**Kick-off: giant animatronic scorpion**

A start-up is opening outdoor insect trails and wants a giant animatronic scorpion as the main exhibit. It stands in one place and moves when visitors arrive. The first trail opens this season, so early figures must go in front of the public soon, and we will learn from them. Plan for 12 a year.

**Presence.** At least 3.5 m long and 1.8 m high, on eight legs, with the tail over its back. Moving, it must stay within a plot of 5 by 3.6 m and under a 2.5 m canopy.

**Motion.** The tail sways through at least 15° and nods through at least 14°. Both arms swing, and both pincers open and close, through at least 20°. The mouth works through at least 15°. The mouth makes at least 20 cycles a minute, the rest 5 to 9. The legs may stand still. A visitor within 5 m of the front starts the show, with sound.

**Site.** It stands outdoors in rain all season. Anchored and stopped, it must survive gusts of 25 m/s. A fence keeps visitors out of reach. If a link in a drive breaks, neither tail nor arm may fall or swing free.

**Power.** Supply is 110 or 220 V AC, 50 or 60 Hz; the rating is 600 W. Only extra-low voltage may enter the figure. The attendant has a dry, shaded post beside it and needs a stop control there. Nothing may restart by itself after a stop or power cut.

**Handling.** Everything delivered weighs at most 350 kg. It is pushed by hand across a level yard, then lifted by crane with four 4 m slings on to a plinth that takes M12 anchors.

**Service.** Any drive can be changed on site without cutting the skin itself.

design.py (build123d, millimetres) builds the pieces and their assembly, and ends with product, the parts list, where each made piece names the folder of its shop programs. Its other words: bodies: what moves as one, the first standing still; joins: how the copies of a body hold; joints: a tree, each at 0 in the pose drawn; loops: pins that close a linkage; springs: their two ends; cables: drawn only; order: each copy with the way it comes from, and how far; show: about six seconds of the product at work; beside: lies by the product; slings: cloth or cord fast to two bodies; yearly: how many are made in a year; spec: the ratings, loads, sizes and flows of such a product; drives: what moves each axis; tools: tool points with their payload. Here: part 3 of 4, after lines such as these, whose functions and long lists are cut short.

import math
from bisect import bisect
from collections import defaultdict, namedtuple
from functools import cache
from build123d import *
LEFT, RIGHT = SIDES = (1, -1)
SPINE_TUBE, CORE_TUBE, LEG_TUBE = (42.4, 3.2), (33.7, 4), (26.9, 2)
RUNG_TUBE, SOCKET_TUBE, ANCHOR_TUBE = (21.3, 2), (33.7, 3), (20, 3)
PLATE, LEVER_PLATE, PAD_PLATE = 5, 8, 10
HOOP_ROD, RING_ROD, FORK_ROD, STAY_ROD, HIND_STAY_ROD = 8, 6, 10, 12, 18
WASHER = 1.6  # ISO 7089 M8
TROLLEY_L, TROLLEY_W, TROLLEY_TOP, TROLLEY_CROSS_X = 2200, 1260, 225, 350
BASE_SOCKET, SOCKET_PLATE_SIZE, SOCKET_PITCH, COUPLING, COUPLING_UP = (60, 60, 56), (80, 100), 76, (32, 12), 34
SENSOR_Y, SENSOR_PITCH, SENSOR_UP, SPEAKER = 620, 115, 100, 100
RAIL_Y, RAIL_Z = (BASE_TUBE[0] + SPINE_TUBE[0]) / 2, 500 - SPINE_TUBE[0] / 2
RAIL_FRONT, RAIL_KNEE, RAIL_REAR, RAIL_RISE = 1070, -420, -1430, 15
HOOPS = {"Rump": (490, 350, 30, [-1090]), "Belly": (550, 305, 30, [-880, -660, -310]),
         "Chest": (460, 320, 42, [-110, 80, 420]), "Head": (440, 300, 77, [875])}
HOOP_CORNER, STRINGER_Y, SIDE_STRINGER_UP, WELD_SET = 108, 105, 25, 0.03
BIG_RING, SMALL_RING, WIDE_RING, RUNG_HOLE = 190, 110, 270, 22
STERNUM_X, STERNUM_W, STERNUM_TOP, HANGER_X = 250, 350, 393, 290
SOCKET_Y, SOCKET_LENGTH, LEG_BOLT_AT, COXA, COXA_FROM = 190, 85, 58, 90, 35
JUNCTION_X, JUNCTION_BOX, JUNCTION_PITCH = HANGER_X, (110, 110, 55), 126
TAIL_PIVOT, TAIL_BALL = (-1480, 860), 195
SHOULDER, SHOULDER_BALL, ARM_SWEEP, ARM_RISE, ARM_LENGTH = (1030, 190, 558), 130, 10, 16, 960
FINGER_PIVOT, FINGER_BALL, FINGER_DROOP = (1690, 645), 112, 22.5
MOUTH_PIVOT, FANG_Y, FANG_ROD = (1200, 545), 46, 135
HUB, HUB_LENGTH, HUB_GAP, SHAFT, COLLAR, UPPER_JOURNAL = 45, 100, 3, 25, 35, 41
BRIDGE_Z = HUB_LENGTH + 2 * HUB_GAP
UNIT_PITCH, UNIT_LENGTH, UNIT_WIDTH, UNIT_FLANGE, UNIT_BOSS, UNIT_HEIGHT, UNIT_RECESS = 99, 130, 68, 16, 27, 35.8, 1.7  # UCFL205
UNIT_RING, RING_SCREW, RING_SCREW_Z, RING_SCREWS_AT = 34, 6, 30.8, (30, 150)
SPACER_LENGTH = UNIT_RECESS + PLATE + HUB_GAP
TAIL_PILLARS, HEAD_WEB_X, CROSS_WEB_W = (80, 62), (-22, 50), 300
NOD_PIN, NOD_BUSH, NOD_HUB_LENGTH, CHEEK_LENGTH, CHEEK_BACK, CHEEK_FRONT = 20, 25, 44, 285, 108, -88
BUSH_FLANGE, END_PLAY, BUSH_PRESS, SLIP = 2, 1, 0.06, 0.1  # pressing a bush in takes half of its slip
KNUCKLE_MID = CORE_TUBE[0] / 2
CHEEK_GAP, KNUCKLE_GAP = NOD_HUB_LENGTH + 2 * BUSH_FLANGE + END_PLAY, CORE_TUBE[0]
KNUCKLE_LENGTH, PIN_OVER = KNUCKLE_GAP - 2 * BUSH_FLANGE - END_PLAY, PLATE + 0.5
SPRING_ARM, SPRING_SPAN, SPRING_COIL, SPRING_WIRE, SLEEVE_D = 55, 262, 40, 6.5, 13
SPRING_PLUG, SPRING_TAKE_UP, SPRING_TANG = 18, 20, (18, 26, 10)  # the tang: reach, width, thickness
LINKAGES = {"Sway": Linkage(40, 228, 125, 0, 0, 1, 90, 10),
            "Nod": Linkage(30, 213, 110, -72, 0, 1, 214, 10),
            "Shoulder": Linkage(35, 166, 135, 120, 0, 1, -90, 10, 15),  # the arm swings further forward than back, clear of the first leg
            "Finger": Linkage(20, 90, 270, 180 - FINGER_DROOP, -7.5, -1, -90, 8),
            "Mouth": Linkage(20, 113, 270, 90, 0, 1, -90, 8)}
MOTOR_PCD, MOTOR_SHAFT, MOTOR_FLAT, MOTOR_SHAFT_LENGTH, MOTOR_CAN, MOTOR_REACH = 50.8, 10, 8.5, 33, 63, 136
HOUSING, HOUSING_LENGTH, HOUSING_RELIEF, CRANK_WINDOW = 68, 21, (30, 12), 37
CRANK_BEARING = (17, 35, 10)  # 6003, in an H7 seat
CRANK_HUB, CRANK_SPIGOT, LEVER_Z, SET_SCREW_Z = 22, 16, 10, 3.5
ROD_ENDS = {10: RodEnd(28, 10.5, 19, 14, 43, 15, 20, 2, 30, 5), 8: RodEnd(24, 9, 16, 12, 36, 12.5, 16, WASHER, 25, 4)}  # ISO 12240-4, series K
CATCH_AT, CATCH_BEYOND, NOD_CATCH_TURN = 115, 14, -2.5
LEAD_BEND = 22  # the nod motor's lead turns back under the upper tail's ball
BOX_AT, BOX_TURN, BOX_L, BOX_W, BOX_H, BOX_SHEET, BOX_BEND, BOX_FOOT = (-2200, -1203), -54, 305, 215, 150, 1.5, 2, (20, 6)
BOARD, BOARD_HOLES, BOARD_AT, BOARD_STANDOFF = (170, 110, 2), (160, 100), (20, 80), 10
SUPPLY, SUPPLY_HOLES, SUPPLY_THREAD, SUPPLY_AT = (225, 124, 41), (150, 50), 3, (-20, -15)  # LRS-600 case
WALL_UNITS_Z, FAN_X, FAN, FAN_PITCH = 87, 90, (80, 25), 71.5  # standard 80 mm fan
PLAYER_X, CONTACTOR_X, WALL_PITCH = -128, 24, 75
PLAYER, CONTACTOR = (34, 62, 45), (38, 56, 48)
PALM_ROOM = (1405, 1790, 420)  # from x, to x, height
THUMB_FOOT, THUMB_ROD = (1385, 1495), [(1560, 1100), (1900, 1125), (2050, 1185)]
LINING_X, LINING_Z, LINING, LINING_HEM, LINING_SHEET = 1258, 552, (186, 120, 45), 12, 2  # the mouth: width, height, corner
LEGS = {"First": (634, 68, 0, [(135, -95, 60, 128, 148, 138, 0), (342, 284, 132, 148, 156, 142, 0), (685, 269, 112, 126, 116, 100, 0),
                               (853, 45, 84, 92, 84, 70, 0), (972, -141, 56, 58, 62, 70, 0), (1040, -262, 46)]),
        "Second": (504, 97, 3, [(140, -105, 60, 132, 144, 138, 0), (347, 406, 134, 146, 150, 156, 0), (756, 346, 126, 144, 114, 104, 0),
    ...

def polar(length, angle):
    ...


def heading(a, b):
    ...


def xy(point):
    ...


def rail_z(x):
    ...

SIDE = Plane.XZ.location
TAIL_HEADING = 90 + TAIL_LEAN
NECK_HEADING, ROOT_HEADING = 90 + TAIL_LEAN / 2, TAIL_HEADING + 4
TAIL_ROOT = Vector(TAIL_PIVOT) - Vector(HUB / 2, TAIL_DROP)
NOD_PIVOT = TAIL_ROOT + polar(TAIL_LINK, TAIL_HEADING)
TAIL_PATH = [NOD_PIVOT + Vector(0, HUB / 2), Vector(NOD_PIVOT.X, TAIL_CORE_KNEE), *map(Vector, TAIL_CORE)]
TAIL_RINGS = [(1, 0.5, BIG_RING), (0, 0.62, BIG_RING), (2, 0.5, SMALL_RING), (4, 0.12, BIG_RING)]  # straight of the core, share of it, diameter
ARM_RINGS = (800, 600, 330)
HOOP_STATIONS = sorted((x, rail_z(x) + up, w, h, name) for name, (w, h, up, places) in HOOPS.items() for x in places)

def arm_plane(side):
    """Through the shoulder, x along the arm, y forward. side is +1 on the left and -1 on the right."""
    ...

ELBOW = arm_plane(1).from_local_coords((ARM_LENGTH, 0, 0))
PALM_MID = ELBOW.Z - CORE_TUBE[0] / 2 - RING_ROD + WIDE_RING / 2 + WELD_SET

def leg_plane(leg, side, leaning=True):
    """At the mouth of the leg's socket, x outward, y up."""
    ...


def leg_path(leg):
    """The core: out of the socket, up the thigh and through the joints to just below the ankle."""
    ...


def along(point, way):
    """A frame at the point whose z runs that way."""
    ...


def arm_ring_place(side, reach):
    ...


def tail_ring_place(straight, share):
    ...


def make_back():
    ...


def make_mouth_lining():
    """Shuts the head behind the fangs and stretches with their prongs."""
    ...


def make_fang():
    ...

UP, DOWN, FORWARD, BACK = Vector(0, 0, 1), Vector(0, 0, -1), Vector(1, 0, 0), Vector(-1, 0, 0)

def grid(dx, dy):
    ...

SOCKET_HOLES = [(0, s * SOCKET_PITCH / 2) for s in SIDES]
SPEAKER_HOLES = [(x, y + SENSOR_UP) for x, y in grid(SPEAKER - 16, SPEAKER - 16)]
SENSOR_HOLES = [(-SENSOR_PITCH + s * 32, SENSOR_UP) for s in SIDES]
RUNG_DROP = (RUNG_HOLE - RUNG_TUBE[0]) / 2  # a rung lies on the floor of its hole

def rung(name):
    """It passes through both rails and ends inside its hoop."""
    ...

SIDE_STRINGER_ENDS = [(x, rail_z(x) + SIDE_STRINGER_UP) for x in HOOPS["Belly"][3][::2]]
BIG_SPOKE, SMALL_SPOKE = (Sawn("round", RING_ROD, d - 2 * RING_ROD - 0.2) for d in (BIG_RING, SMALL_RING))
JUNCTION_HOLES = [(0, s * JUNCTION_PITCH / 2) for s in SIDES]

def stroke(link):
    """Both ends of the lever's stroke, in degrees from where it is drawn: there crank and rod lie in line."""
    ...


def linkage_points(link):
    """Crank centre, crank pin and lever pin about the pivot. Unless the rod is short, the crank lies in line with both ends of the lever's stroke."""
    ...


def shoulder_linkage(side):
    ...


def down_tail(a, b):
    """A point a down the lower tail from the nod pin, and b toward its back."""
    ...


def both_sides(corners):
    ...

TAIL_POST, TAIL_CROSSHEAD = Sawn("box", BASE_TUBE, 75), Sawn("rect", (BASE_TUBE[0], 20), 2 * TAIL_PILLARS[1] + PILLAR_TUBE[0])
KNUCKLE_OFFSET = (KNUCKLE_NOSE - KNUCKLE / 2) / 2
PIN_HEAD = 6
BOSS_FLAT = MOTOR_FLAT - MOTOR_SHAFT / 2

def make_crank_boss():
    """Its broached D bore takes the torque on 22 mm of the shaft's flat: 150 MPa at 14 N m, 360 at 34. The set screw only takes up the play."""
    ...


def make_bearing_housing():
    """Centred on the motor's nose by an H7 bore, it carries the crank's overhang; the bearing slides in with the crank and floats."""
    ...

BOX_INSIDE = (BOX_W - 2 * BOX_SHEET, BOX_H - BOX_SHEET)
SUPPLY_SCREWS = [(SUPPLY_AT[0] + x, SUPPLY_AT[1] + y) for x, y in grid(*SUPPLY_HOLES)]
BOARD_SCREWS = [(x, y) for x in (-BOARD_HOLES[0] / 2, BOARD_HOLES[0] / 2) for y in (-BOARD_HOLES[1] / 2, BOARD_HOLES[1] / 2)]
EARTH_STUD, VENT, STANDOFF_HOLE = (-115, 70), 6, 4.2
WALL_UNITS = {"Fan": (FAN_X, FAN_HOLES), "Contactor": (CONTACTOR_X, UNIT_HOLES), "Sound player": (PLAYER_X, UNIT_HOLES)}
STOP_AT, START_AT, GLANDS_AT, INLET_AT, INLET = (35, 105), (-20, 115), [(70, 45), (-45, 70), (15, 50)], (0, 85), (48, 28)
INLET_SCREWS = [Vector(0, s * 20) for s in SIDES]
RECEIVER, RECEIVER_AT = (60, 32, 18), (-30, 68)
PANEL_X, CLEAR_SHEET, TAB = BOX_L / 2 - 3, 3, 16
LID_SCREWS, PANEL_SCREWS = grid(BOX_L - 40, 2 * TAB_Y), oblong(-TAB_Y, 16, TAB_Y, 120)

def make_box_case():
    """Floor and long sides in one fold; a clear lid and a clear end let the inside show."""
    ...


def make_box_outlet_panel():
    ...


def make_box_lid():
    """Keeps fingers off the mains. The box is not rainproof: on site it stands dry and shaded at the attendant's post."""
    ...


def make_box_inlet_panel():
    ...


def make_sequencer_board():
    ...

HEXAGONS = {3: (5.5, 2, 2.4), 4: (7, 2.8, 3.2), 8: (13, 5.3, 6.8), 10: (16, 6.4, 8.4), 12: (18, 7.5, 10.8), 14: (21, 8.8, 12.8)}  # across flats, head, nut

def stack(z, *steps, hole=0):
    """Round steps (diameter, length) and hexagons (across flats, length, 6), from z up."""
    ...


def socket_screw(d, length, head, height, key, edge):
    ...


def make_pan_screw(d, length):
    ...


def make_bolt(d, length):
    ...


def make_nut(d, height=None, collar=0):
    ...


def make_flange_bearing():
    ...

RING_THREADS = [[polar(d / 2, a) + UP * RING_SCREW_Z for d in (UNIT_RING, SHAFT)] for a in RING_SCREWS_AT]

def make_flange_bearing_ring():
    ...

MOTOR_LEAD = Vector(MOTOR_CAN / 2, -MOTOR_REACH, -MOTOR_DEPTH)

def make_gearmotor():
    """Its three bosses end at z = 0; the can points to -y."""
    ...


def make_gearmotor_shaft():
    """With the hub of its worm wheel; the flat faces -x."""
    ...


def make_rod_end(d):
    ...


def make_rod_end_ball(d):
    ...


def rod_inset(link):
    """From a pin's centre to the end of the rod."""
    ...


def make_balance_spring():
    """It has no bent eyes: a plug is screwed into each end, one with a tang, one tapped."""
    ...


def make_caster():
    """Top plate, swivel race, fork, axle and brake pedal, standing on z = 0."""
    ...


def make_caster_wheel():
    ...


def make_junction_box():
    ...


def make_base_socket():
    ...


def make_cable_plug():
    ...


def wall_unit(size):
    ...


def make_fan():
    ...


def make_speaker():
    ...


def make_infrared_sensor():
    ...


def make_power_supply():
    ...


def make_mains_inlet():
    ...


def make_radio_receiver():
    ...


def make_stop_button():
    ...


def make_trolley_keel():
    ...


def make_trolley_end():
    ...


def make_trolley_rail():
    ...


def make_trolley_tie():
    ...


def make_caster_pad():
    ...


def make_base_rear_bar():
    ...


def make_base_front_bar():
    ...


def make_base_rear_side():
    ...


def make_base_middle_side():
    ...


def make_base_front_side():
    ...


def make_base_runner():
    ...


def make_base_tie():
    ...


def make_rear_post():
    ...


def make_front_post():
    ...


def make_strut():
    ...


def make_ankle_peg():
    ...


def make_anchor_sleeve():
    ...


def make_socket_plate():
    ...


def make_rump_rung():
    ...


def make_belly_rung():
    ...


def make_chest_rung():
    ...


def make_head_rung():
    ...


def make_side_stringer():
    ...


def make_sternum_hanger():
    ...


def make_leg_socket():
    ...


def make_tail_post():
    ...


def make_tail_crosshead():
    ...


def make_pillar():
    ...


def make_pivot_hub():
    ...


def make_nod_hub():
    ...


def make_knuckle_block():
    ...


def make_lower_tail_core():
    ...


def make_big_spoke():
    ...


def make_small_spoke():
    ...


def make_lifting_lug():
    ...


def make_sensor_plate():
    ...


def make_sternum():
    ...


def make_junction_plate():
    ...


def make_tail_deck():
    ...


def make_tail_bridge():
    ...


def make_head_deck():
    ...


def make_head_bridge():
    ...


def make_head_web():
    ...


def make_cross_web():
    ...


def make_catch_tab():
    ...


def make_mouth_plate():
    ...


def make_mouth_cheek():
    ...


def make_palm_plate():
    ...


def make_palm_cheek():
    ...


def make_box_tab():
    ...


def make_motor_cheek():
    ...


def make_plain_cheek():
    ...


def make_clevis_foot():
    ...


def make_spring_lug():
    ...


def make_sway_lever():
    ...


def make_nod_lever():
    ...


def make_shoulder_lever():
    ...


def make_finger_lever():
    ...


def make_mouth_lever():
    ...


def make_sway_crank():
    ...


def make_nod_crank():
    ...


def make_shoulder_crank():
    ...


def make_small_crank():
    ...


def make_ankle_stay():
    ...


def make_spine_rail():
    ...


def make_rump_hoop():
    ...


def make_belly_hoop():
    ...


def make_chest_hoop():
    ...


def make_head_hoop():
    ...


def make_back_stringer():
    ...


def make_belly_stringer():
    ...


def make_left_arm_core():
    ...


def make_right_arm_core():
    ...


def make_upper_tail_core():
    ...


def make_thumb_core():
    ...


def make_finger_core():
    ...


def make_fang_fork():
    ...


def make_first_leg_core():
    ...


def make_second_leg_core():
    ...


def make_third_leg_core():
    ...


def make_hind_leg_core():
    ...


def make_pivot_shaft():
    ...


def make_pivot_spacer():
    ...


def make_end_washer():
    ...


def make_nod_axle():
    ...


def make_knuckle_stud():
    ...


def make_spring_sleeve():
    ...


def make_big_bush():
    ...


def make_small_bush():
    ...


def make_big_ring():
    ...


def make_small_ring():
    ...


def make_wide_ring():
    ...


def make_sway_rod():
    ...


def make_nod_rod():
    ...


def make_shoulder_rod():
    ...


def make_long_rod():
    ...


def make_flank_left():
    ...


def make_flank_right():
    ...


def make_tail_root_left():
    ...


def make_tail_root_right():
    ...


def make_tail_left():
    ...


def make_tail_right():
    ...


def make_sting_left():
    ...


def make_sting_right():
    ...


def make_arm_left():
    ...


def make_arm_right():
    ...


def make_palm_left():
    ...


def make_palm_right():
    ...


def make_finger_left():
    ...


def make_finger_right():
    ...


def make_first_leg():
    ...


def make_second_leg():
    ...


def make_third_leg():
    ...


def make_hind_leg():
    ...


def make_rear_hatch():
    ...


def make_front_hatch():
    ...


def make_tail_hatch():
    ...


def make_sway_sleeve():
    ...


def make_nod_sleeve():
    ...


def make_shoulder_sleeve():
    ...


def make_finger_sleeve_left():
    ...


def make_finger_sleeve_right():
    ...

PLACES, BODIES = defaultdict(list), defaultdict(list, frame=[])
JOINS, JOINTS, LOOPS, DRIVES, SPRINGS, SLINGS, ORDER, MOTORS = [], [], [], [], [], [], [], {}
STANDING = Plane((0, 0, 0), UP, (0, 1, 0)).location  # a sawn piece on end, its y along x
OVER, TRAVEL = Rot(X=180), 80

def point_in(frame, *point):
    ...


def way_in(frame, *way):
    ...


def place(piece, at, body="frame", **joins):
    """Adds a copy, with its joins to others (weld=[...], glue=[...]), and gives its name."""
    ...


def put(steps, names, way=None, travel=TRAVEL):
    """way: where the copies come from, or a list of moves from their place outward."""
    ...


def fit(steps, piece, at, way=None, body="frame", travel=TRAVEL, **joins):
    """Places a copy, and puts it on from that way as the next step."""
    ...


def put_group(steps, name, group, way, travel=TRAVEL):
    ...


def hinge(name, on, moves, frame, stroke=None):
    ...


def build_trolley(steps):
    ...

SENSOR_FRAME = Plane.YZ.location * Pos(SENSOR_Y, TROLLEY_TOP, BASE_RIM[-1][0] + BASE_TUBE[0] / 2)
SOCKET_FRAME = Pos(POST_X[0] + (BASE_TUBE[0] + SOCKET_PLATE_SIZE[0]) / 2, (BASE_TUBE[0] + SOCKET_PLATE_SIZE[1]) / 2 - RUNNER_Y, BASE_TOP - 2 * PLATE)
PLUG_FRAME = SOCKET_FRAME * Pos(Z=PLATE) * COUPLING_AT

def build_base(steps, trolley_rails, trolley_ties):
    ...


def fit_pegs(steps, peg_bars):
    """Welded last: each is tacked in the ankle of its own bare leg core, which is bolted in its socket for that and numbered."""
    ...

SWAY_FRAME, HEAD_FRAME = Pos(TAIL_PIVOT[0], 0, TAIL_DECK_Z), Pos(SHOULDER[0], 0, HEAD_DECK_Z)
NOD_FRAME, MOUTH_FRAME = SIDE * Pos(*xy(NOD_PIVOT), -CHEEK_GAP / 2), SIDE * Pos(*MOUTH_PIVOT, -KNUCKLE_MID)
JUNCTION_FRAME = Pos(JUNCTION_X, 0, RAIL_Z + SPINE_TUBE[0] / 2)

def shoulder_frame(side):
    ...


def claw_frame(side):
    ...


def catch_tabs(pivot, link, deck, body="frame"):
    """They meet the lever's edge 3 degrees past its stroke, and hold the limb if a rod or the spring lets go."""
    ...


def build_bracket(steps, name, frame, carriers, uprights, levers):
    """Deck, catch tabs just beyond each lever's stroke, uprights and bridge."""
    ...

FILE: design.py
def build_cage(steps):
    """Rails, rungs, hoops and stringers are welded up on the bench."""
    rails, rungs = [fit(steps, "Spine rail", Pos(Y=RAIL_Y) * SIDE)], []
    for x, *_, name in HOOP_STATIONS:
        rungs.append(place(name + " rung", Pos(x, -rung(name).length / 2, rail_z(x) - RUNG_DROP) * Rot(Z=90), weld=rails))
    put(steps, rungs, (0, -1, 0))
    rails.append(fit(steps, "Spine rail", Pos(Y=-RAIL_Y) * SIDE, (0, -1, 0), weld=rungs))
    hanger = fit(steps, "Sternum hanger", Pos(HANGER_X, 0, STERNUM_TOP) * STANDING, UP, weld=rails)
    sockets = []
    sternum = fit(sockets, "Sternum", Pos(Z=STERNUM_TOP - LEVER_PLATE), weld=[hanger])
    for leg in LEGS:
        put(sockets, [place("Leg socket", leg_plane(leg, s, False).location * Pos(-SOCKET_LENGTH), weld=[sternum]) for s in SIDES], UP)
    put_group(steps, "leg sockets", sockets, DOWN)
    fit(steps, "Junction plate", JUNCTION_FRAME, UP, weld=rails)
    hoops = [place(name + " hoop", Pos(x, 0, z) * Plane.YZ.location, weld=[bar]) for (x, z, _, _, name), bar in zip(HOOP_STATIONS, rungs)]
    widest = [k for k, station in enumerate(HOOP_STATIONS) if station[4] == "Belly"]
    for k in (*range(widest[-1], len(hoops)), *range(widest[-1] - 1, -1, -1)):
        path = [DOWN * 20, FORWARD * 1300] if k >= widest[-1] else [way_in(SIDE, polar(900, 180 - RAIL_RISE))]
        steps.append({"put": [hoops[k]], "path": path})
    for s in SIDES:
        for piece, up in (("Back stringer", 1), ("Belly stringer", -1)):
            fit(steps, piece, Pos(Y=s * STRINGER_Y) * SIDE, UP * up, weld=hoops)
        line = Pos(Y=s * (HOOPS["Belly"][0] + RING_ROD) / 2) * SIDE * Pos(SIDE_STRINGER_ENDS[0]) * Rot(Z=heading(*SIDE_STRINGER_ENDS))
        fit(steps, "Side stringer", line * Pos(-10), (0, s, 0), weld=[hoops[k] for k in widest])
    under = SWAY_FRAME * Pos(TAIL_PILLARS[0], 0, -PLATE - TAIL_CROSSHEAD.size[1])
    tail_post = fit(steps, "Tail post", under * Pos(Z=-TAIL_POST.length) * STANDING, UP, weld=rails)
    crosshead = fit(steps, "Tail crosshead", under * Pos(0, -TAIL_CROSSHEAD.length / 2, TAIL_CROSSHEAD.size[1] / 2) * Rot(Z=90), UP, weld=[tail_post])
    pillars = [("Pillar", Pos(at) * STANDING) for at in both_sides([TAIL_PILLARS])]
    build_bracket(steps, "Tail", SWAY_FRAME, [crosshead], pillars, [(SWAY_FRAME, LINKAGES["Sway"])])
    webs = [("Cross web", Plane.YZ.offset(HEAD_WEB_X[1]).location), *(("Head web", SIDE * Pos(Z=s * RAIL_Y - PLATE / 2)) for s in SIDES)]
    bridge = build_bracket(steps, "Head", HEAD_FRAME, rails, webs, [(shoulder_frame(s), shoulder_linkage(s)) for s in SIDES])
    fit(steps, "Mouth plate", MOUTH_FRAME * Pos(Z=-PLATE), UP, weld=[bridge])
    fit(steps, "Mouth cheek", MOUTH_FRAME * Pos(Z=KNUCKLE_GAP), UP, weld=[bridge])
    return rails, sternum, hoops


def fit_ring(steps, at, diameter, core, body, route):
    """A spoke through a core, and its ring, which is slid over the core by way of these points."""
    size, cut = ("Big", BIG_SPOKE) if diameter == BIG_RING else ("Small", SMALL_SPOKE)
    spoke = fit(steps, size + " spoke", at * Pos(-cut.length / 2), way_in(at, FORWARD), body, diameter, weld=[core])
    name = place(size + " ring", at * Rot(Z=90), body, weld=[spoke])
    steps.append({"put": [name], "path": [b - a for a, b in zip([at.position, *route], route)]})
    return name


def fit_pivot(steps, frame, body, limb, way):
    """The end screw clamps lower ring, spacer and hub under the shaft's collar. The upper bearing then slides down the shaft, 3.7 clear of the collar;
    it is bolted with the shaft plumb, and its ring is locked last, so that no length of the welded bracket loads the balls."""
    def unit(name, at):
        out, group = way_in(at, UP), []
        put(group, [place("Flange bearing", at), place("Flange bearing ring", at, body)])
        for mouth, tip in RING_THREADS:
            fit(group, "Ring screw", at * along(tip, mouth - tip) * Pos(Z=RING_SCREW - 0.01), way_in(at, mouth - tip), body)
        put_group(steps, f"{body} {name} bearing", group, out)
        put(steps, [place("Bearing bolt", at * Pos(s * UNIT_PITCH / 2, 0, UNIT_FLANGE) * Rot(Z=30)) for s in SIDES], out)
        for s in SIDES:
            fit(steps, "Bearing nut", at * Pos(s * UNIT_PITCH / 2, 0, -PLATE) * OVER * Rot(Z=30), [out * -25, (Vector(way) + way_in(at, s, 0)) * 2500])

    unit("lower", frame * Pos(Z=-PLATE) * OVER)
    fit(steps, "Pivot spacer", frame * Pos(Z=HUB_GAP - SPACER_LENGTH), UP, body, 300)
    put_group(steps, body, limb, [UP * HUB_GAP / 2, Vector(way) * 2500])
    fit(steps, "Pivot shaft", frame * Pos(Z=HUB_GAP + HUB_LENGTH + PIN_HEAD + UPPER_JOURNAL) * OVER, UP, body)
    below = frame * Pos(Z=-PLATE - UNIT_HEIGHT) * OVER
    fit(steps, "End washer", below, DOWN, body)
    fit(steps, "Screw M10", below * Pos(Z=PLATE), DOWN, body)
    unit("upper", frame * Pos(Z=BRIDGE_Z + PLATE))


def fit_bushes(steps, piece, frame, length, body):
    for at in (frame * Pos(Z=END_PLAY / 2), frame * Pos(Z=length - END_PLAY / 2) * OVER):
        fit(steps, piece, at, way_in(at, DOWN), body)


def lever_place(frame, link):
    return frame * Rot(Z=link.lever_at) * Pos(Z=LEVER_Z)


def fit_knuckle(steps, frame, turn, kind, core, core_at, body):
    """A bushed block with its lever and rod core, which turns between a plate and its cheek."""
    group, out, nose = [], way_in(frame, UP), way_in(frame, polar(1, turn))
    block = fit(group, "Knuckle block", frame * Rot(Z=turn) * Pos(KNUCKLE_OFFSET, 0, BUSH_FLANGE + END_PLAY / 2) * STANDING, body=body)
    fit(group, kind + " lever", lever_place(frame, LINKAGES[kind]), out, body, weld=[block])
    rod = fit(group, core, core_at, nose, body, weld=[block])
    fit_bushes(group, "Small bush", frame, KNUCKLE_GAP, body)
    put_group(steps, body, group, nose)
    return rod


def fit_stud(steps, frame, on):
    fit(steps, "Knuckle stud", frame * Pos(Z=KNUCKLE_GAP + PIN_OVER + PIN_HEAD) * OVER, way_in(frame, UP), on)
    fit(steps, "Lock nut M8", frame * Pos(Z=-PLATE) * OVER, way_in(frame, DOWN), on)


# Gearmotors: name, rated and starting torque in N m, degrees a second
SLOW, FAST = ("Gearmotor", 6, 14, 44), ("Fast gearmotor", 10, 34, 148)


def fit_drive(steps, name, frame, link, on, moves, crank_piece, rod_piece, motor=SLOW):
    """Crank, its bearing, the gearmotor and the push rod of one axis."""
    centre, pin, tip = linkage_points(link)
    crank, rod, out, end, size = name + " crank", name + " rod", way_in(frame, UP), ROD_ENDS[link.eye], f" M{link.eye}"
    fixed, turning = frame * Pos(centre) * Rot(Z=link.motor_at), frame * Pos(centre) * Rot(Z=heading(xy(centre), xy(pin)))
    face, seat, top = Pos(Z=-PLATE - HOUSING_LENGTH), Pos(Z=-PLATE - CRANK_BEARING[2]), LEVER_Z + LEVER_PLATE
    group = []
    boss = fit(group, "Crank boss", turning * Pos(Z=top) * OVER, body=crank)
    fit(group, crank_piece, turning * Pos(Z=LEVER_Z), out, crank, weld=[boss])
    fit(group, "Set screw", turning * along((-BOSS_FLAT - 8, 0, SET_SCREW_Z), BACK), way_in(turning, BACK), crank)
    put(group, [place("Crank bearing outer", fixed * seat, on), place("Crank bearing inner", turning * seat, crank, press=[boss])], -out)
    unit = []
    case, shaft = place(motor[0], fixed * face, on), place(motor[0] + " shaft", turning * face, crank)
    put(unit, [case, shaft])
    fit(unit, "Bearing housing", fixed * face, out, on)
    aside = Vector(0, math.copysign(400, (fixed * face).position.Y))
    put_group(steps, name + " motor", unit, [out * -15, aside] if out.Z > 0.5 else [out * -15, BACK * 130, aside] if motor is FAST else -out, 300)
    put(steps, [place("Motor screw", fixed * Pos(polar(MOTOR_PCD / 2, a)), on) for a in (0, 120, 240)], out)
    put_group(steps, crank, group, out)

    level = top + end.washer + end.ball_width / 2
    eyes = [(frame * Pos(*xy(a), level) * Rot(Z=heading(xy(a), xy(b))), body) for a, b, body in ((pin, tip, crank), (tip, pin, moves))]
    away = [out * 45, FORWARD * 600] if motor is FAST else [out * 40, BACK * 130, aside] if rod_piece == "Shoulder rod" else [out * 300]
    to_tip = way_in(eyes[0][0], FORWARD)
    for (at, body), slide in zip(eyes, ([way_in(turning, FORWARD) * 5, to_tip * 30], [to_tip * (32 - link.rod)])):
        fit(steps, "Thin nut" + size, at * Pos(Z=LEVER_Z - level) * OVER, slide + away, body)  # jams the screw in the tapped arm
    group = []
    fit(group, rod_piece, eyes[0][0] * along((rod_inset(link), 0), FORWARD), body=rod)
    for at, body in eyes:
        fit(group, "Thin nut" + size, at * Plane.YZ.offset(end.reach).location, way_in(at, BACK), rod)
        put(group, [place("Rod end" + size, at, rod), place("Rod end ball" + size, at, body)], way_in(at, BACK))
    put(group, [place("Washer" + size, at * Pos(Z=top - level), body) for at, body in eyes], -out)
    under_cheek = {"Nod rod": [out * 2, to_tip * -300], "Long rod": [out * 0.4, to_tip * 400]}
    put_group(steps, rod, group, away if motor is FAST else under_cheek.get(rod_piece, away))
    put(steps, [place("Screw" + size, at * Pos(Z=end.ball_width / 2), body) for at, body in eyes], out)

    hinge(name, on, moves, frame * Pos(Z=LEVER_Z), stroke(link))
    hinge(crank, on, crank, turning * seat)
    hinge(rod, crank, rod, eyes[0][0])
    LOOPS.append({"between": [rod, moves], "at": eyes[1][0].position, "axis": out})
    DRIVES.append({"joint": crank, "by": [case, shaft], "rated": motor[1], "peak": motor[2], "speed": motor[3], "brake": False})
    MOTORS[name] = fixed * face

def build_tail(steps):
    lower, upper, out = [], [], way_in(NOD_FRAME, UP)
    rising = way_in(SIDE, polar(1, TAIL_HEADING))
    hub = fit(lower, "Pivot hub", SWAY_FRAME * Pos(Z=HUB_GAP) * STANDING, body="lower tail")
    fit(lower, "Sway lever", lever_place(SWAY_FRAME, LINKAGES["Sway"]), FORWARD, "lower tail", weld=[hub])
    tube = fit(lower, "Lower tail core", SIDE * Pos(TAIL_ROOT) * Rot(Z=TAIL_HEADING), BACK, "lower tail", weld=[hub])
    seat = Plane(Vector(*down_tail(CHEEK_LENGTH, 0), CHEEK_GAP / 2), down_tail(0, 1), down_tail(1, 0)).location
    foot = fit(lower, "Clevis foot", NOD_FRAME * seat, rising, "lower tail", weld=[tube])
    root_ring = fit(lower, "Wide ring", NOD_FRAME * seat * Pos(Z=WELD_SET - RING_ROD / 2) * Rot(Z=90), rising, "lower tail", weld=[foot])
    cheek = fit(lower, "Motor cheek", NOD_FRAME * Pos(Z=-PLATE), rising, "lower tail", weld=[foot])
    put(lower, catch_tabs(NOD_FRAME * Rot(Z=NOD_CATCH_TURN), LINKAGES["Nod"], cheek, "lower tail"), out)
    fit(lower, "Plain cheek", NOD_FRAME * Pos(Z=CHEEK_GAP), rising, "lower tail", weld=[foot])
    fit_pivot(steps, SWAY_FRAME * Rot(Z=90), "lower tail", lower, BACK)
    fit_drive(steps, "tail sway", SWAY_FRAME, LINKAGES["Sway"], "frame", "lower tail", "Sway crank", "Sway rod")

    core = fit(upper, "Upper tail core", SIDE, body="upper tail")
    route = [point_in(SIDE, p) for p in (TAIL_PATH[0] - Vector(0, 150), *TAIL_PATH[1:-1], TAIL_PATH[-1] * 2 - TAIL_PATH[-2])]
    rings = [fit_ring(upper, SIDE * tail_ring_place(k, share), d, core, "upper tail", route[k::-1] if k < 2 else route[k + 1:]) for k, share, d in TAIL_RINGS]
    lug = Pos(NOD_PIVOT.X, 0, NOD_PIVOT.Y + SPRING_SPAN + SPRING_TAKE_UP)
    fit(upper, "Spring lug", lug, DOWN, "upper tail", 300, weld=[core])
    hub = fit(upper, "Nod hub", NOD_FRAME * Pos(Z=BUSH_FLANGE + END_PLAY / 2) * STANDING, DOWN, "upper tail", weld=[core])
    fit(upper, "Nod lever", lever_place(NOD_FRAME, LINKAGES["Nod"]), DOWN, "upper tail", weld=[hub])
    fit_bushes(upper, "Big bush", NOD_FRAME, CHEEK_GAP, "upper tail")
    put_group(steps, "upper tail", upper, way_in(NOD_FRAME, polar(-1, LINKAGES["Nod"].lever_at)))
    fit(steps, "Nod axle", NOD_FRAME * Pos(Z=CHEEK_GAP + PIN_OVER + PIN_HEAD) * OVER, out, "lower tail")
    fit(steps, "Lock nut M12", NOD_FRAME * Pos(Z=-PLATE) * OVER, -out, "lower tail")
    anchor = NOD_FRAME * Pos(-SPRING_ARM, 0, CHEEK_GAP / 2)
    balance = []
    spring = fit(balance, "Balance spring", anchor, body="upper tail")
    fit(balance, "Spring sleeve", anchor * Pos(Z=-CHEEK_GAP / 2), out, "lower tail")
    put_group(steps, "balance", balance, BACK)
    fit(steps, "Spring bolt", anchor * Pos(Z=CHEEK_GAP / 2 + PLATE), out, "lower tail")
    fit(steps, "Lock nut M8", anchor * Pos(Z=-CHEEK_GAP / 2 - PLATE) * OVER, -out, "lower tail")
    # The spring goes in slack and the screw draws it out by 52; it is drawn stretched throughout
    fit(steps, "Thin nut M10", lug * Pos(-SPRING_ARM) * OVER, BACK, "upper tail")
    fit(steps, "Tension screw", lug * Pos(-SPRING_ARM, 0, LEVER_PLATE), UP, "upper tail", 110)
    SPRINGS.append({"copy": spring, "from": ["lower tail", anchor.position], "to": ["upper tail", point_in(anchor, 0, SPRING_SPAN)]})
    fit_drive(steps, "tail nod", NOD_FRAME, LINKAGES["Nod"], "lower tail", "upper tail", "Nod crank", "Nod rod")
    return root_ring, core, rings


HANDS = {LEFT: "left", RIGHT: "right"}


def build_arm(steps, side):
    hand, frame, link = HANDS[side], shoulder_frame(side), shoulder_linkage(side)
    arm, body, claw = [], hand + " arm", claw_frame(side)
    finger = claw * Pos(*FINGER_PIVOT, -KNUCKLE_MID)
    core = fit(arm, hand.title() + " arm core", Pos(arm_plane(side).origin), body=body)
    rings = [fit_ring(arm, arm_ring_place(side, s), SMALL_RING, core, body, [arm_plane(side).origin]) for s in ARM_RINGS]
    hub = fit(arm, "Pivot hub", frame * Rot(Z=-side * ARM_SWEEP) * Pos(Z=HUB_GAP) * STANDING, DOWN, body, weld=[core])
    flip = Pos(Z=LEVER_PLATE) * OVER if side == LEFT else Pos()
    fit(arm, "Shoulder lever", lever_place(frame, link) * flip, DOWN, body, weld=[hub])
    palm_ring = fit(arm, "Wide ring", Plane((PALM_ROOM[0] + 15, side * ELBOW.Y, PALM_MID + WELD_SET / 2), UP, FORWARD).location, FORWARD, body, weld=[core])
    thumb = fit(arm, "Thumb core", claw, FORWARD, body, weld=[core])
    fit(arm, "Palm plate", finger * Pos(Z=-PLATE), way_in(finger, DOWN), body, weld=[core])
    fit(arm, "Palm cheek", finger * Pos(Z=KNUCKLE_GAP), way_in(finger, UP), body, weld=[core])
    fit_pivot(steps, frame, body, arm, polar(-1, link.lever_at))
    fit_drive(steps, hand + " shoulder", frame, link, "frame", body, "Shoulder crank", "Shoulder rod")
    rod = fit_knuckle(steps, finger, -FINGER_DROOP, "Finger", "Finger core", claw, hand + " finger")
    fit_stud(steps, finger, body)
    fit_drive(steps, hand + " pincer", finger, LINKAGES["Finger"], body, hand + " finger", "Small crank", "Long rod")
    return rings, [palm_ring, thumb], [rod]


def fit_halves(steps, piece, frame, body, carriers, cover=False, sealed_to=((), ())):
    """Two halves of foam, glued to the steel and to each other. As a cover, the right half is held by the bead of sealant in its seams alone."""
    first = fit(steps, piece + " left", frame, way_in(frame, DOWN), body, glue=[*carriers, *sealed_to[0]])
    return [first, fit(steps, piece + " right", frame, way_in(frame, UP), body, glue=[*([] if cover else carriers), first, *sealed_to[1]])]


def fit_sleeve(steps, piece, frame, body, hems):
    """Its two halves close about the frame's x, from below and from above. hems: the skins that each is cemented to."""
    halves = []
    for flip, skins in zip((OVER, Pos()), hems):
        at = frame * flip * Plane.YZ.location
        halves.append(fit(steps, piece, at, way_in(at, 0, 1), body, glue=[*skins, *halves]))
    return halves


def fit_legs(steps):
    for leg in LEGS:
        for side in SIDES:
            plane, group, path = leg_plane(leg, side), [], leg_path(leg)
            core = fit(group, leg + " leg core", plane.location)
            end = plane.location * along(path[-1], path[-1] - path[-2])
            fit(group, "Tube plug", end, way_in(end, UP), press=[core])
            fit(group, leg + " leg", plane.location, plane.z_dir, overmould=[core])
            put_group(steps, f"{leg.lower()} leg {HANDS[side]}", group, plane.x_dir)
    for piece, up in (("Washer M8", 0), ("Leg screw", WASHER)):
        put(steps, [place(piece, Pos(leg_plane(leg, s, False).from_local_coords((-LEG_BOLT_AT, SOCKET_TUBE[0] / 2 + up, 0)))) for leg in LEGS for s in SIDES], UP)


BOX_FRAME = Pos(*BOX_AT, BOX_FOOT[1]) * Rot(Z=BOX_TURN)
OUTLET_FRAME, INLET_FRAME = (BOX_FRAME * Rot(Z=a) * Pos(PANEL_X, 0, BOX_SHEET) * Plane.YZ.location for a in (0, 180))
BOARD_FRAME = BOX_FRAME * SIDE * Pos(*BOARD_AT, BOARD_STANDOFF - BOX_W / 2)
SUPPLY_FRAME = BOX_FRAME * Pos(*SUPPLY_AT, BOX_SHEET)


def wall_frame(x):
    """On the inside of the near wall, z inward."""
    return BOX_FRAME * Plane((x, -BOX_INSIDE[0] / 2, WALL_UNITS_Z), BACK, (0, 1, 0)).location


def fit_pane(steps, piece, face, screws):
    fit(steps, piece, face * Pos(Z=-CLEAR_SHEET), way_in(face, UP))
    put(steps, [place("Screw M4", face * Pos(at)) for at in screws], way_in(face, UP))


def build_control_box(steps):
    case = fit(steps, "Box case", BOX_FRAME)
    lid = BOX_FRAME * Pos(Z=BOX_H + CLEAR_SHEET)
    for frame, screws in ((OUTLET_FRAME, PANEL_SCREWS), (lid, LID_SCREWS)):
        put(steps, [place("Box tab", frame * Pos(*at, -CLEAR_SHEET - PLATE), weld=[case]) for at in screws], way_in(frame, UP))
    fit_pane(steps, "Box outlet panel", OUTLET_FRAME, PANEL_SCREWS)
    fit(steps, "Box inlet panel", INLET_FRAME * Pos(Z=-BOX_SHEET), UP, weld=[case])
    inward, out = way_in(BOARD_FRAME, UP), way_in(OUTLET_FRAME, UP)
    put(steps, [place("Standoff", BOARD_FRAME * Pos(*at, -BOARD_STANDOFF), press=[case]) for at in BOARD_SCREWS], -inward)  # clinched by a knurled head
    put(steps, [place("Rubber foot", BOX_FRAME * Pos(at), glue=[case]) for at in grid(BOX_L - 40, BOX_W - 40)], DOWN)
    fit(steps, "Earth screw", BOX_FRAME * Pos(EARTH_STUD) * OVER, DOWN)
    for z in (0, HEXAGONS[4][2]):  # the wires' ring lugs and a toothed washer lie between the nuts
        fit(steps, "Earth nut", BOX_FRAME * Pos(*EARTH_STUD, BOX_SHEET + z), UP)
    for piece, at in (("Stop button", STOP_AT), ("Start button", START_AT), *zip(("Small gland", "Cable gland", "Small gland"), GLANDS_AT)):
        fit(steps, piece, OUTLET_FRAME * Pos(at), out)
        steps.append({"put": [place(piece + " nut", OUTLET_FRAME * Pos(*at, -CLEAR_SHEET) * OVER)], "path": [out * -45, UP * 200]})
    fit(steps, "Radio receiver", BOX_FRAME * Pos(*RECEIVER_AT, BOX_SHEET), UP, glue=[case])
    fit(steps, "Sequencer board", BOARD_FRAME, [inward * 10, UP * 200])
    steps.append({"put": [place("Board screw", BOARD_FRAME * Pos(*at, BOARD[2])) for at in BOARD_SCREWS], "path": [inward * 40, UP * 200]})
    fit(steps, "Power supply", SUPPLY_FRAME, UP)
    put(steps, [place("Supply screw", BOX_FRAME * Pos(at) * OVER) for at in SUPPLY_SCREWS], DOWN)
    inlet = INLET_FRAME * Pos(INLET_AT)
    fit(steps, "Mains inlet", inlet, -out)
    put(steps, [place("Inlet screw", inlet * Pos(*xy(at), 3)) for at in INLET_SCREWS], -out)
    put(steps, [place("Inlet nut", inlet * Pos(*xy(at), -BOX_SHEET) * OVER) for at in INLET_SCREWS], [out * 45, UP * 200])
    for piece, (x, holes) in WALL_UNITS.items():
        at = wall_frame(x)
        fit(steps, piece, at, [inward * -20, UP * 200])
        put(steps, [place("Wall screw", at * Pos(*hole, -BOX_SHEET) * OVER) for hole in holes], inward)
        for hole in holes:
            fit(steps, "Wall nut", at * Pos(*hole, 3), [inward * -55, UP * 200])
    fit_pane(steps, "Box lid", lid, LID_SCREWS)


def build_scorpion():
    frame, cage, box = [], [], []
    posts, peg_bars = build_base(frame, *build_trolley(ORDER))
    rails, sternum, hoops = build_cage(cage)
    JOINS.extend([[sternum, posts[1], "weld"], *([rail, post, "weld"] for rail in rails for post in posts)])
    put_group(frame, "cage", cage, UP)
    fit_pegs(frame, peg_bars)
    put_group(ORDER, "skeleton", frame, UP)
    root_ring, core, rings = build_tail(ORDER)
    arms = {side: build_arm(ORDER, side) for side in SIDES}
    fork = fit_knuckle(ORDER, MOUTH_FRAME, 0, "Mouth", "Fang fork", Pos(MOUTH_PIVOT[0], 0, MOUTH_PIVOT[1]), "mouthparts")
    fit_stud(ORDER, MOUTH_FRAME, "frame")
    fit_drive(ORDER, "mouth", MOUTH_FRAME, LINKAGES["Mouth"], "frame", "mouthparts", "Small crank", "Long rod", FAST)
    for piece, on, at, holes in (("Junction box", JUNCTION_FRAME, (0, 0), JUNCTION_HOLES), ("Speaker", SENSOR_FRAME, (0, SENSOR_UP), SPEAKER_HOLES),
                                 ("Infrared sensor", SENSOR_FRAME, (-SENSOR_PITCH, SENSOR_UP), SENSOR_HOLES), ("Base socket", SOCKET_FRAME, (0, 0), SOCKET_HOLES)):
        fit(ORDER, piece, on * Pos(*at, PLATE), way_in(on, UP))
        put(ORDER, [place("Screw M4", on * Pos(*hole, PLATE + 3)) for hole in holes], way_in(on, UP))
    flanks = fit_halves(ORDER, "Flank", SIDE, "frame", hoops)
    back = fit(ORDER, "Back", SIDE, UP, glue=[*flanks, *hoops[1:]])
    fit_legs(ORDER)
    for piece, rim in (("Rear hatch", [*flanks, back]), ("Front hatch", [back])):
        fit(ORDER, piece, SIDE, way_in(SIDE, polar(1, 56)) if piece == "Rear hatch" else UP, glue=rim)  # loose on the hoops, in a bead of sealant that is slit for service
    lining = fit(ORDER, "Mouth lining", Pos(LINING_X, 0, LINING_Z) * Plane.YZ.location, FORWARD, glue=[*flanks, fork])
    SLINGS.append([lining, "frame", "mouthparts"])
    put(ORDER, [place("Fang", SIDE * Pos(*MOUTH_PIVOT, s * FANG_Y), "mouthparts", glue=[fork]) for s in SIDES], FORWARD)
    tail = fit_halves(ORDER, "Tail", SIDE, "upper tail", rings[:-1], cover=True)
    fit_halves(ORDER, "Sting", SIDE, "upper tail", [core, rings[-1]], sealed_to=list(zip(tail)))
    root = fit_halves(ORDER, "Tail root", SIDE, "lower tail", [root_ring], cover=True)
    fit(ORDER, "Tail hatch", SIDE, way_in(SIDE, DOWN), "lower tail", glue=root[:1])
    fit_sleeve(ORDER, "Sway sleeve", SIDE * Pos(TAIL_PIVOT) * Rot(Z=ROOT_HEADING), "lower tail", zip(root))
    nod = fit_sleeve(ORDER, "Nod sleeve", SIDE * Pos(NOD_PIVOT) * Rot(Z=NECK_HEADING), "lower tail", zip(root, tail))
    SLINGS.extend([half, "lower tail", "upper tail"] for half in nod)
    for side, (arm_rings, palm_cage, finger_core) in arms.items():
        arm, finger, plane, claw = HANDS[side] + " arm", HANDS[side] + " finger", arm_plane(side), claw_frame(side)
        arm_skin = fit_halves(ORDER, "Arm", plane.location, arm, arm_rings)
        fit_sleeve(ORDER, "Shoulder sleeve", plane.location, arm, zip(arm_skin))
        finger_skin = fit_halves(ORDER, "Finger", claw, finger, finger_core)
        web = fit_halves(ORDER, "Finger sleeve", claw, arm, [], sealed_to=list(zip(finger_skin)))
        SLINGS.extend([half, arm, finger] for half in web)
        fit_halves(ORDER, "Palm", claw, arm, palm_cage, cover=True, sealed_to=[[half, *arm_skin] for half in web])
    fit(ORDER, "Cable plug", PLUG_FRAME, BACK)
    build_control_box(box)
    put_group(ORDER, "control box", box, UP)


build_scorpion()


# ---------------------------------------------------------------- Cables
def cable(d, finish, *stops):
    """Through (body, point) pairs; a bare point lies on the frame."""
    stops = [(s[0], Vector(s[1])) if isinstance(s, tuple) and isinstance(s[0], str) else ("frame", Vector(s)) for s in stops]
    legs = [(b - a).normalized() for (_, a), (_, b) in zip(stops, stops[1:])]
    return {"d": d, "finish": finish, "through": [[body, at, (a + b).normalized()] for (body, at), a, b in zip(stops, legs[:1] + legs, legs + legs[-1:])]}


def motor_cable(axis, body, y, *route, lead=((0, -25), (0, 0))):
    """From a socket of the junction box to the end of a motor's can, about which the points of lead lie."""
    way = 1 if MOTORS[axis].position.X > JUNCTION_X else -1
    start = [point_in(JUNCTION_FRAME, way * (JUNCTION_BOX[0] / 2 + out), y, 35) for out in (0, 50)]
    return cable(6, "black rubber", *start, *route, *((body, point_in(MOTORS[axis], MOTOR_LEAD + Vector(at))) for at in lead))


def pincer_cable(side):
    """With a slack bow behind the shoulder; it runs through the arm's rings beside the core."""
    body, plane = HANDS[side] + " arm", arm_plane(side)
    bow = [(x, side * y, z) for x, y, z in ((820, 158, 600), (880, 180, 592), (912, 192, 535), (962, 212, 522), (1002, 248, 560))]
    inside = [(body, plane.from_local_coords((s, -behind, 0))) for s, behind in ((130, 22), *((s, 34) for s in (*sorted(ARM_RINGS), ARM_LENGTH - 60)))]
    wrist = [(body, (ELBOW.X + x, side * (ELBOW.Y + out), ELBOW.Z + up)) for x, out, up in ((50, 33, 10), (110, 14, 31))]
    return motor_cable(HANDS[side] + " pincer", body, side * 40, (480, side * 90, 545), *bow, *inside, *wrist,
                       *((body, (x, side * ELBOW.Y + y, ELBOW.Z + 30)) for x, y in ((THUMB_FOOT[0] - 20, 28), (PALM_ROOM[0] + 20, 38))))


def in_box(*points):
    return [point_in(BOX_FRAME, *p) for p in points]


def out_of_gland(k):
    return [point_in(OUTLET_FRAME, *GLANDS_AT[k], z) for z in (-25, 0, 40)]


def on_supply(y, *heights):
    return [point_in(SUPPLY_FRAME, 9 - SUPPLY[0] / 2, y, SUPPLY[2] - 12 + z) for z in heights]


def on_contactor(x, y, *heights):
    return [point_in(wall_frame(CONTACTOR_X), x, y, CONTACTOR[2] + z) for z in heights]


def on_button(at, x, *depths):
    return [point_in(OUTLET_FRAME, at[0] + x, at[1], -40 - z) for z in depths]


def on_board(x, y, *heights):
    return [point_in(BOARD_FRAME, x, y, z) for z in heights]


CABLES = [
    cable(14, "black rubber", *on_board(60, 48, 2, 40), *in_box((56, -8, 103), (73, -36, 85)), *out_of_gland(1), (-2080, -1440, 70), (-1995, -1450, 30), (-1920, -1350, 7),
          (-1819, -1040, 7), (-1589, -991, 7), (-1267, -813, 7), (-960, -480, 7), (-985, -260, 130), (-945, -190, 275), *(point_in(PLUG_FRAME, 0, 0, z) for z in (105, 65))),
    cable(14, "black rubber", *(point_in(SOCKET_FRAME, BASE_SOCKET[0] / 2 + x, 0, PLATE + COUPLING_UP) for x in (0, 35)), (-586, -155, 295), (-569, -83, 295), (-690, -7, 290),
          (-734, 0, 347), (-736, 0, 430), (-703, 0, 487), (-600, 0, 490), (-480, 0, 520), (-370, 0, 535), (100, 0, 535), point_in(JUNCTION_FRAME, -JUNCTION_BOX[0] / 2, 0, 35)),
    motor_cable("tail sway", "frame", 30, (-310, 40, 535), (-660, 110, 585), (-900, 140, 660)),
    motor_cable("tail nod", "lower tail", -30, (-310, -40, 535), (-660, -100, 585), (-1090, -110, 740), (-1300, -120, 735), (-1380, -112, 860), (-1490, -90, 880),
                *(("lower tail", point_in(NOD_FRAME, *down_tail(a, b), CHEEK_GAP / 2 - y)) for a, b, y in ((400, 35, -30), (330, 45, 25), (270, 50, 65))),
                lead=[polar(LEAD_BEND, -a) + FORWARD * LEAD_BEND for a in range(0, 181, 30)]),
    *(motor_cable(HANDS[side] + " shoulder", "frame", side * 20, (480, side * 65, 520), (570, side * 110, 480)) for side in SIDES),
    *map(pincer_cable, SIDES),
    motor_cable("mouth", "frame", 0, (480, 0, 540), (680, 60, 600)),
    cable(7, "black rubber", *on_board(78, -25, 2, 20), *out_of_gland(0), (-2005, -1342, 42), (-1960, -1335, 18), (-1930, -1270, 4), (-1819, -1020, 4), (-1589, -975, 4), (-1267, -830, 4), (-880, -843, 4),
          (-786, -997, 4), (-604, -865, 4), (-560, -700, 200), (-520, -560, 240), (-400, -250, 275), (-200, 250, 275), (300, 420, 235), (850, SENSOR_Y, 300),
          *(point_in(SENSOR_FRAME, 0, SENSOR_UP, z) for z in (-50, PLATE))),
    cable(4, "black rubber", *(point_in(SENSOR_FRAME, x, SENSOR_UP, z) for x, z in ((-5, PLATE), (-8, -20), (-SENSOR_PITCH / 2, -45), (-SENSOR_PITCH, -20), (-SENSOR_PITCH, PLATE)))),
    cable(8, "black rubber", *(point_in(INLET_FRAME, INLET_AT[0] - 8, INLET_AT[1], z) for z in (-12, 50)), (-2450, -980, 4), (-2560, -1100, 4)),
    *(cable(3, colour, *(point_in(INLET_FRAME, x, INLET_AT[1], z) for z in (-28, -42)), *on_supply(y - 15, 24, 0))
      for colour, x, y in (("brown rubber", 12, -20), ("blue rubber", 0, -8))),
    cable(3, "green rubber", *(point_in(INLET_FRAME, -14, INLET_AT[1], z) for z in (-28, -42)), *in_box((*EARTH_STUD, 55), (*EARTH_STUD, 10))),
    cable(3, "green rubber", *on_supply(-11, 0, 32), *in_box((EARTH_STUD[0] + 12, EARTH_STUD[1] - 15, 60), (*EARTH_STUD, 10))),
    cable(4, "red rubber", *on_supply(30, 0, 30), *on_contactor(8, -15, 25, 0)),
    cable(4, "red rubber", *on_contactor(8, 15, 0, 25), *on_board(-75, 22, 35, 2)),
    cable(4, "black rubber", *on_supply(45, 0, 30), *on_board(-75, 14, 35, 2)),
    cable(2, "red rubber", *on_supply(20, 0, 30), *on_button(STOP_AT, 5, 25, 0)),
    *(cable(2, "red rubber", *on_button(at, x, 0, 15), point_in(OUTLET_FRAME, *GLANDS_AT[2], -25)) for at, x in ((STOP_AT, -5), (START_AT, 5))),
    cable(6, "black rubber", *out_of_gland(2), (-2056, -1376, 35), (-2050, -1415, 12), (-2056, -1450, 6), (-2080, -1540, 4)),  # to the switch on the fence's gate
    cable(4, "grey rubber", *on_button(START_AT, -5, 0, 20), *on_contactor(-10, 15, 20, 0)),
    cable(2, "black rubber", *on_contactor(-10, -15, 0, 35), *on_supply(10, 25, 0)),
    *(cable(1.5, colour, *(point_in(wall_frame(FAN_X), x, 0, FAN[1] + z) for z in (0, 30)), *in_box((20, x - 10, 55)), *on_supply(y, 22, 0))
      for colour, x, y in (("red rubber", 3, 20), ("black rubber", -3, 10))),
    cable(5, "grey rubber", *(point_in(wall_frame(PLAYER_X), -8, 20, PLAYER[2] + z) for z in (0, 15)), *in_box((-50, 10, 110)), *on_board(25, -30, 35, 2)),
    cable(3, "grey rubber", *in_box(*((RECEIVER_AT[0] + RECEIVER[0] / 2 + x, RECEIVER_AT[1], 10) for x in (0, 20))), *on_board(25, -48, 25, 2)),
    cable(22, "#e6dcc3 plastic", (-TROLLEY_L / 2, 50, 198), (-1180, 55, 185), (-1430, 90, 110), (-1722, 164, 14), (-1932, 126, 12), (-2121, 126, 12), (-2350, 150, 12)),  # tow rope, without its knot
]


def copies(name, piece):
    return [at * piece for at in PLACES[name]]


if __name__ == "__main__":
    assembly = Compound(children=[
        *copies("Trolley keel", make_trolley_keel()),  # Trolley keel
        *copies("Trolley end", make_trolley_end()),  # Trolley end
        *copies("Trolley rail", make_trolley_rail()),  # Trolley rail
        *copies("Trolley tie", make_trolley_tie()),  # Trolley tie
        *copies("Caster pad", make_caster_pad()),  # Caster pad
        *copies("Base rear bar", make_base_rear_bar()),  # Base rear bar
        *copies("Base front bar", make_base_front_bar()),  # Base front bar
        *copies("Base rear side", make_base_rear_side()),  # Base rear side
        *copies("Base middle side", make_base_middle_side()),  # Base middle side
        *copies("Base front side", make_base_front_side()),  # Base front side
        *copies("Base runner", make_base_runner()),  # Base runner
        *copies("Base tie", make_base_tie()),  # Base tie
        *copies("Rear post", make_rear_post()),  # Rear post
        *copies("Front post", make_front_post()),  # Front post
        *copies("Strut", make_strut()),  # Strut
        *copies("Ankle peg", make_ankle_peg()),  # Ankle peg
        *copies("Anchor sleeve", make_anchor_sleeve()),  # Anchor sleeve
        *copies("Socket plate", make_socket_plate()),  # Socket plate
        *copies("Rump rung", make_rump_rung()),  # Rump rung
        *copies("Belly rung", make_belly_rung()),  # Belly rung
        *copies("Chest rung", make_chest_rung()),  # Chest rung
        *copies("Head rung", make_head_rung()),  # Head rung
        *copies("Side stringer", make_side_stringer()),  # Side stringer
        *copies("Sternum hanger", make_sternum_hanger()),  # Sternum hanger
        *copies("Leg socket", make_leg_socket()),  # Leg socket
        *copies("Tail post", make_tail_post()),  # Tail post
        *copies("Tail crosshead", make_tail_crosshead()),  # Tail crosshead
        *copies("Pillar", make_pillar()),  # Pillar
        *copies("Pivot hub", make_pivot_hub()),  # Pivot hub
        *copies("Nod hub", make_nod_hub()),  # Nod hub
        *copies("Knuckle block", make_knuckle_block()),  # Knuckle block
        *copies("Lower tail core", make_lower_tail_core()),  # Lower tail core
        *copies("Big spoke", make_big_spoke()),  # Big spoke
        *copies("Small spoke", make_small_spoke()),  # Small spoke
        *copies("Lifting lug", make_lifting_lug()),  # Lifting lug
        *copies("Sensor plate", make_sensor_plate()),  # Sensor plate
        *copies("Sternum", make_sternum()),  # Sternum
        *copies("Junction plate", make_junction_plate()),  # Junction plate
        *copies("Tail deck", make_tail_deck()),  # Tail deck
        *copies("Tail bridge", make_tail_bridge()),  # Tail bridge
        *copies("Head deck", make_head_deck()),  # Head deck
        *copies("Head bridge", make_head_bridge()),  # Head bridge
        *copies("Head web", make_head_web()),  # Head web
        *copies("Cross web", make_cross_web()),  # Cross web
        *copies("Catch tab", make_catch_tab()),  # Catch tab
        *copies("Mouth plate", make_mouth_plate()),  # Mouth plate
        *copies("Mouth cheek", make_mouth_cheek()),  # Mouth cheek
        *copies("Palm plate", make_palm_plate()),  # Palm plate
        *copies("Palm cheek", make_palm_cheek()),  # Palm cheek
        *copies("Box tab", make_box_tab()),  # Box tab
        *copies("Motor cheek", make_motor_cheek()),  # Motor cheek
        *copies("Plain cheek", make_plain_cheek()),  # Plain cheek
        *copies("Clevis foot", make_clevis_foot()),  # Clevis foot
        *copies("Spring lug", make_spring_lug()),  # Spring lug
        *copies("Sway lever", make_sway_lever()),  # Sway lever
        *copies("Nod lever", make_nod_lever()),  # Nod lever
        *copies("Shoulder lever", make_shoulder_lever()),  # Shoulder lever
        *copies("Finger lever", make_finger_lever()),  # Finger lever
        *copies("Mouth lever", make_mouth_lever()),  # Mouth lever
        *copies("Sway crank", make_sway_crank()),  # Sway crank
        *copies("Nod crank", make_nod_crank()),  # Nod crank
        *copies("Shoulder crank", make_shoulder_crank()),  # Shoulder crank
        *copies("Small crank", make_small_crank()),  # Small crank
        *copies("Ankle stay", make_ankle_stay()),  # Ankle stay
        *copies("Spine rail", make_spine_rail()),  # Spine rail
        *copies("Rump hoop", make_rump_hoop()),  # Rump hoop
        *copies("Belly hoop", make_belly_hoop()),  # Belly hoop
        *copies("Chest hoop", make_chest_hoop()),  # Chest hoop
        *copies("Head hoop", make_head_hoop()),  # Head hoop
        *copies("Back stringer", make_back_stringer()),  # Back stringer
        *copies("Belly stringer", make_belly_stringer()),  # Belly stringer
        *copies("Left arm core", make_left_arm_core()),  # Left arm core
        *copies("Right arm core", make_right_arm_core()),  # Right arm core
        *copies("Upper tail core", make_upper_tail_core()),  # Upper tail core
        *copies("Thumb core", make_thumb_core()),  # Thumb core
        *copies("Finger core", make_finger_core()),  # Finger core
        *copies("Fang fork", make_fang_fork()),  # Fang fork
        *copies("First leg core", make_first_leg_core()),  # First leg core
        *copies("Second leg core", make_second_leg_core()),  # Second leg core
        *copies("Third leg core", make_third_leg_core()),  # Third leg core
        *copies("Hind leg core", make_hind_leg_core()),  # Hind leg core
        *copies("Crank boss", make_crank_boss()),  # Crank boss
        *copies("Pivot shaft", make_pivot_shaft()),  # Pivot shaft
        *copies("Pivot spacer", make_pivot_spacer()),  # Pivot spacer
        *copies("End washer", make_end_washer()),  # End washer
        *copies("Nod axle", make_nod_axle()),  # Nod axle
        *copies("Knuckle stud", make_knuckle_stud()),  # Knuckle stud
        *copies("Spring sleeve", make_spring_sleeve()),  # Spring sleeve
        *copies("Big bush", make_big_bush()),  # Big bush
        *copies("Small bush", make_small_bush()),  # Small bush
        *copies("Big ring", make_big_ring()),  # Big ring
        *copies("Small ring", make_small_ring()),  # Small ring
        *copies("Wide ring", make_wide_ring()),  # Wide ring
        *copies("Sway rod", make_sway_rod()),  # Sway rod
        *copies("Nod rod", make_nod_rod()),  # Nod rod
        *copies("Shoulder rod", make_shoulder_rod()),  # Shoulder rod
        *copies("Long rod", make_long_rod()),  # Long rod
        *copies("Bearing housing", make_bearing_housing()),  # Bearing housing
        *copies("Sequencer board", make_sequencer_board()),  # Sequencer board
        *copies("Box case", make_box_case()),  # Box case
        *copies("Box inlet panel", make_box_inlet_panel()),  # Box inlet panel
        *copies("Box outlet panel", make_box_outlet_panel()),  # Box outlet panel
        *copies("Box lid", make_box_lid()),  # Box lid
        *copies("Flank left", make_flank_left()),  # Flank left
        *copies("Flank right", make_flank_right()),  # Flank right
        *copies("Tail root left", make_tail_root_left()),  # Tail root left
        *copies("Tail root right", make_tail_root_right()),  # Tail root right
        *copies("Tail left", make_tail_left()),  # Tail left
        *copies("Tail right", make_tail_right()),  # Tail right
        *copies("Sting left", make_sting_left()),  # Sting left
        *copies("Sting right", make_sting_right()),  # Sting right
        *copies("Arm left", make_arm_left()),  # Arm left
        *copies("Arm right", make_arm_right()),  # Arm right
        *copies("Palm left", make_palm_left()),  # Palm left
        *copies("Palm right", make_palm_right()),  # Palm right
        *copies("Finger left", make_finger_left()),  # Finger left
        *copies("Finger right", make_finger_right()),  # Finger right
        *copies("First leg", make_first_leg()),  # First leg
        *copies("Second leg", make_second_leg()),  # Second leg
        *copies("Third leg", make_third_leg()),  # Third leg
        *copies("Hind leg", make_hind_leg()),  # Hind leg
        *copies("Rear hatch", make_rear_hatch()),  # Rear hatch
        *copies("Front hatch", make_front_hatch()),  # Front hatch
        *copies("Tail hatch", make_tail_hatch()),  # Tail hatch
        *copies("Sway sleeve", make_sway_sleeve()),  # Sway sleeve
        *copies("Nod sleeve", make_nod_sleeve()),  # Nod sleeve
        *copies("Shoulder sleeve", make_shoulder_sleeve()),  # Shoulder sleeve
        *copies("Finger sleeve left", make_finger_sleeve_left()),  # Finger sleeve left
        *copies("Finger sleeve right", make_finger_sleeve_right()),  # Finger sleeve right
        *copies("Mouth lining", make_mouth_lining()),  # Mouth lining
        *copies("Back", make_back()),  # Back
        *copies("Fang", make_fang()),  # Fang
        *copies("Gearmotor", make_gearmotor()),  # Gearmotor
        *copies("Gearmotor shaft", make_gearmotor_shaft()),  # Gearmotor shaft
        *copies("Flange bearing", make_flange_bearing()),  # Flange bearing
        *copies("Flange bearing ring", make_flange_bearing_ring()),  # Flange bearing ring
        *copies("Balance spring", make_balance_spring()),  # Balance spring
        *copies("Caster", make_caster()),  # Caster
        *copies("Caster wheel", make_caster_wheel()),  # Caster wheel
        *copies("Junction box", make_junction_box()),  # Junction box
        *copies("Speaker", make_speaker()),  # Speaker
        *copies("Infrared sensor", make_infrared_sensor()),  # Infrared sensor
        *copies("Power supply", make_power_supply()),  # Power supply
        *copies("Mains inlet", make_mains_inlet()),  # Mains inlet
        *copies("Radio receiver", make_radio_receiver()),  # Radio receiver

        *copies("Stop button", make_stop_button()),  # Stop button
        *copies("Start button", stack(-40, (20, 26), (22, 14), (30, 10), (22, 2))),  # Start button
        *copies("Start button nut", stack(0, (27, 5, 6), hole=22)),  # Start button nut
        *copies("Contactor", wall_unit(CONTACTOR)),  # Contactor
        *copies("Sound player", wall_unit(PLAYER)),  # Sound player
        *copies("Fan", make_fan()),  # Fan
        *copies("Wall screw", make_pan_screw(4, 10)),  # Wall screw
        *copies("Wall nut", make_nut(4)),  # Wall nut
        *copies("Base socket", make_base_socket()),  # Base socket
        *copies("Cable plug", make_cable_plug()),  # Cable plug
        *copies("Ring screw", socket_screw(RING_SCREW, RING_SCREW, RING_SCREW, 0, 3, 0.5)),  # Ring screw
        *copies("Fast gearmotor", make_gearmotor()),  # Fast gearmotor
        *copies("Fast gearmotor shaft", make_gearmotor_shaft()),  # Fast gearmotor shaft
        *copies("Rod end M10", make_rod_end(10)),  # Rod end M10
        *copies("Rod end ball M10", make_rod_end_ball(10)),  # Rod end ball M10
        *copies("Rod end M8", make_rod_end(8)),  # Rod end M8
        *copies("Rod end ball M8", make_rod_end_ball(8)),  # Rod end ball M8
        *copies("Stop button nut", stack(0, (27, 5, 6), hole=22)),  # Stop button nut
        *copies("Cable gland", stack(-9, (25, 9), (30, 5, 6), (25, 5), (30, 16, 6), hole=14)),  # Cable gland
        *copies("Small gland", stack(-9, (16, 9), (19, 5, 6), (16, 4), (19, 12, 6), hole=7)),  # Small gland
        *copies("Small gland nut", stack(0, (22, 5, 6), hole=16)),  # Small gland nut
        *copies("Cable gland nut", stack(0, (32, 5, 6), hole=25)),  # Cable gland nut
        *copies("Tube plug", stack(-10, (LEG_TUBE[0] - 2 * LEG_TUBE[1], 10))),  # Tube plug
        *copies("Caster bolt", make_bolt(8, 16)),  # Caster bolt
        *copies("Bearing bolt", make_bolt(14, 35)),  # Bearing bolt
        *copies("Bearing nut", make_nut(14)),  # Bearing nut
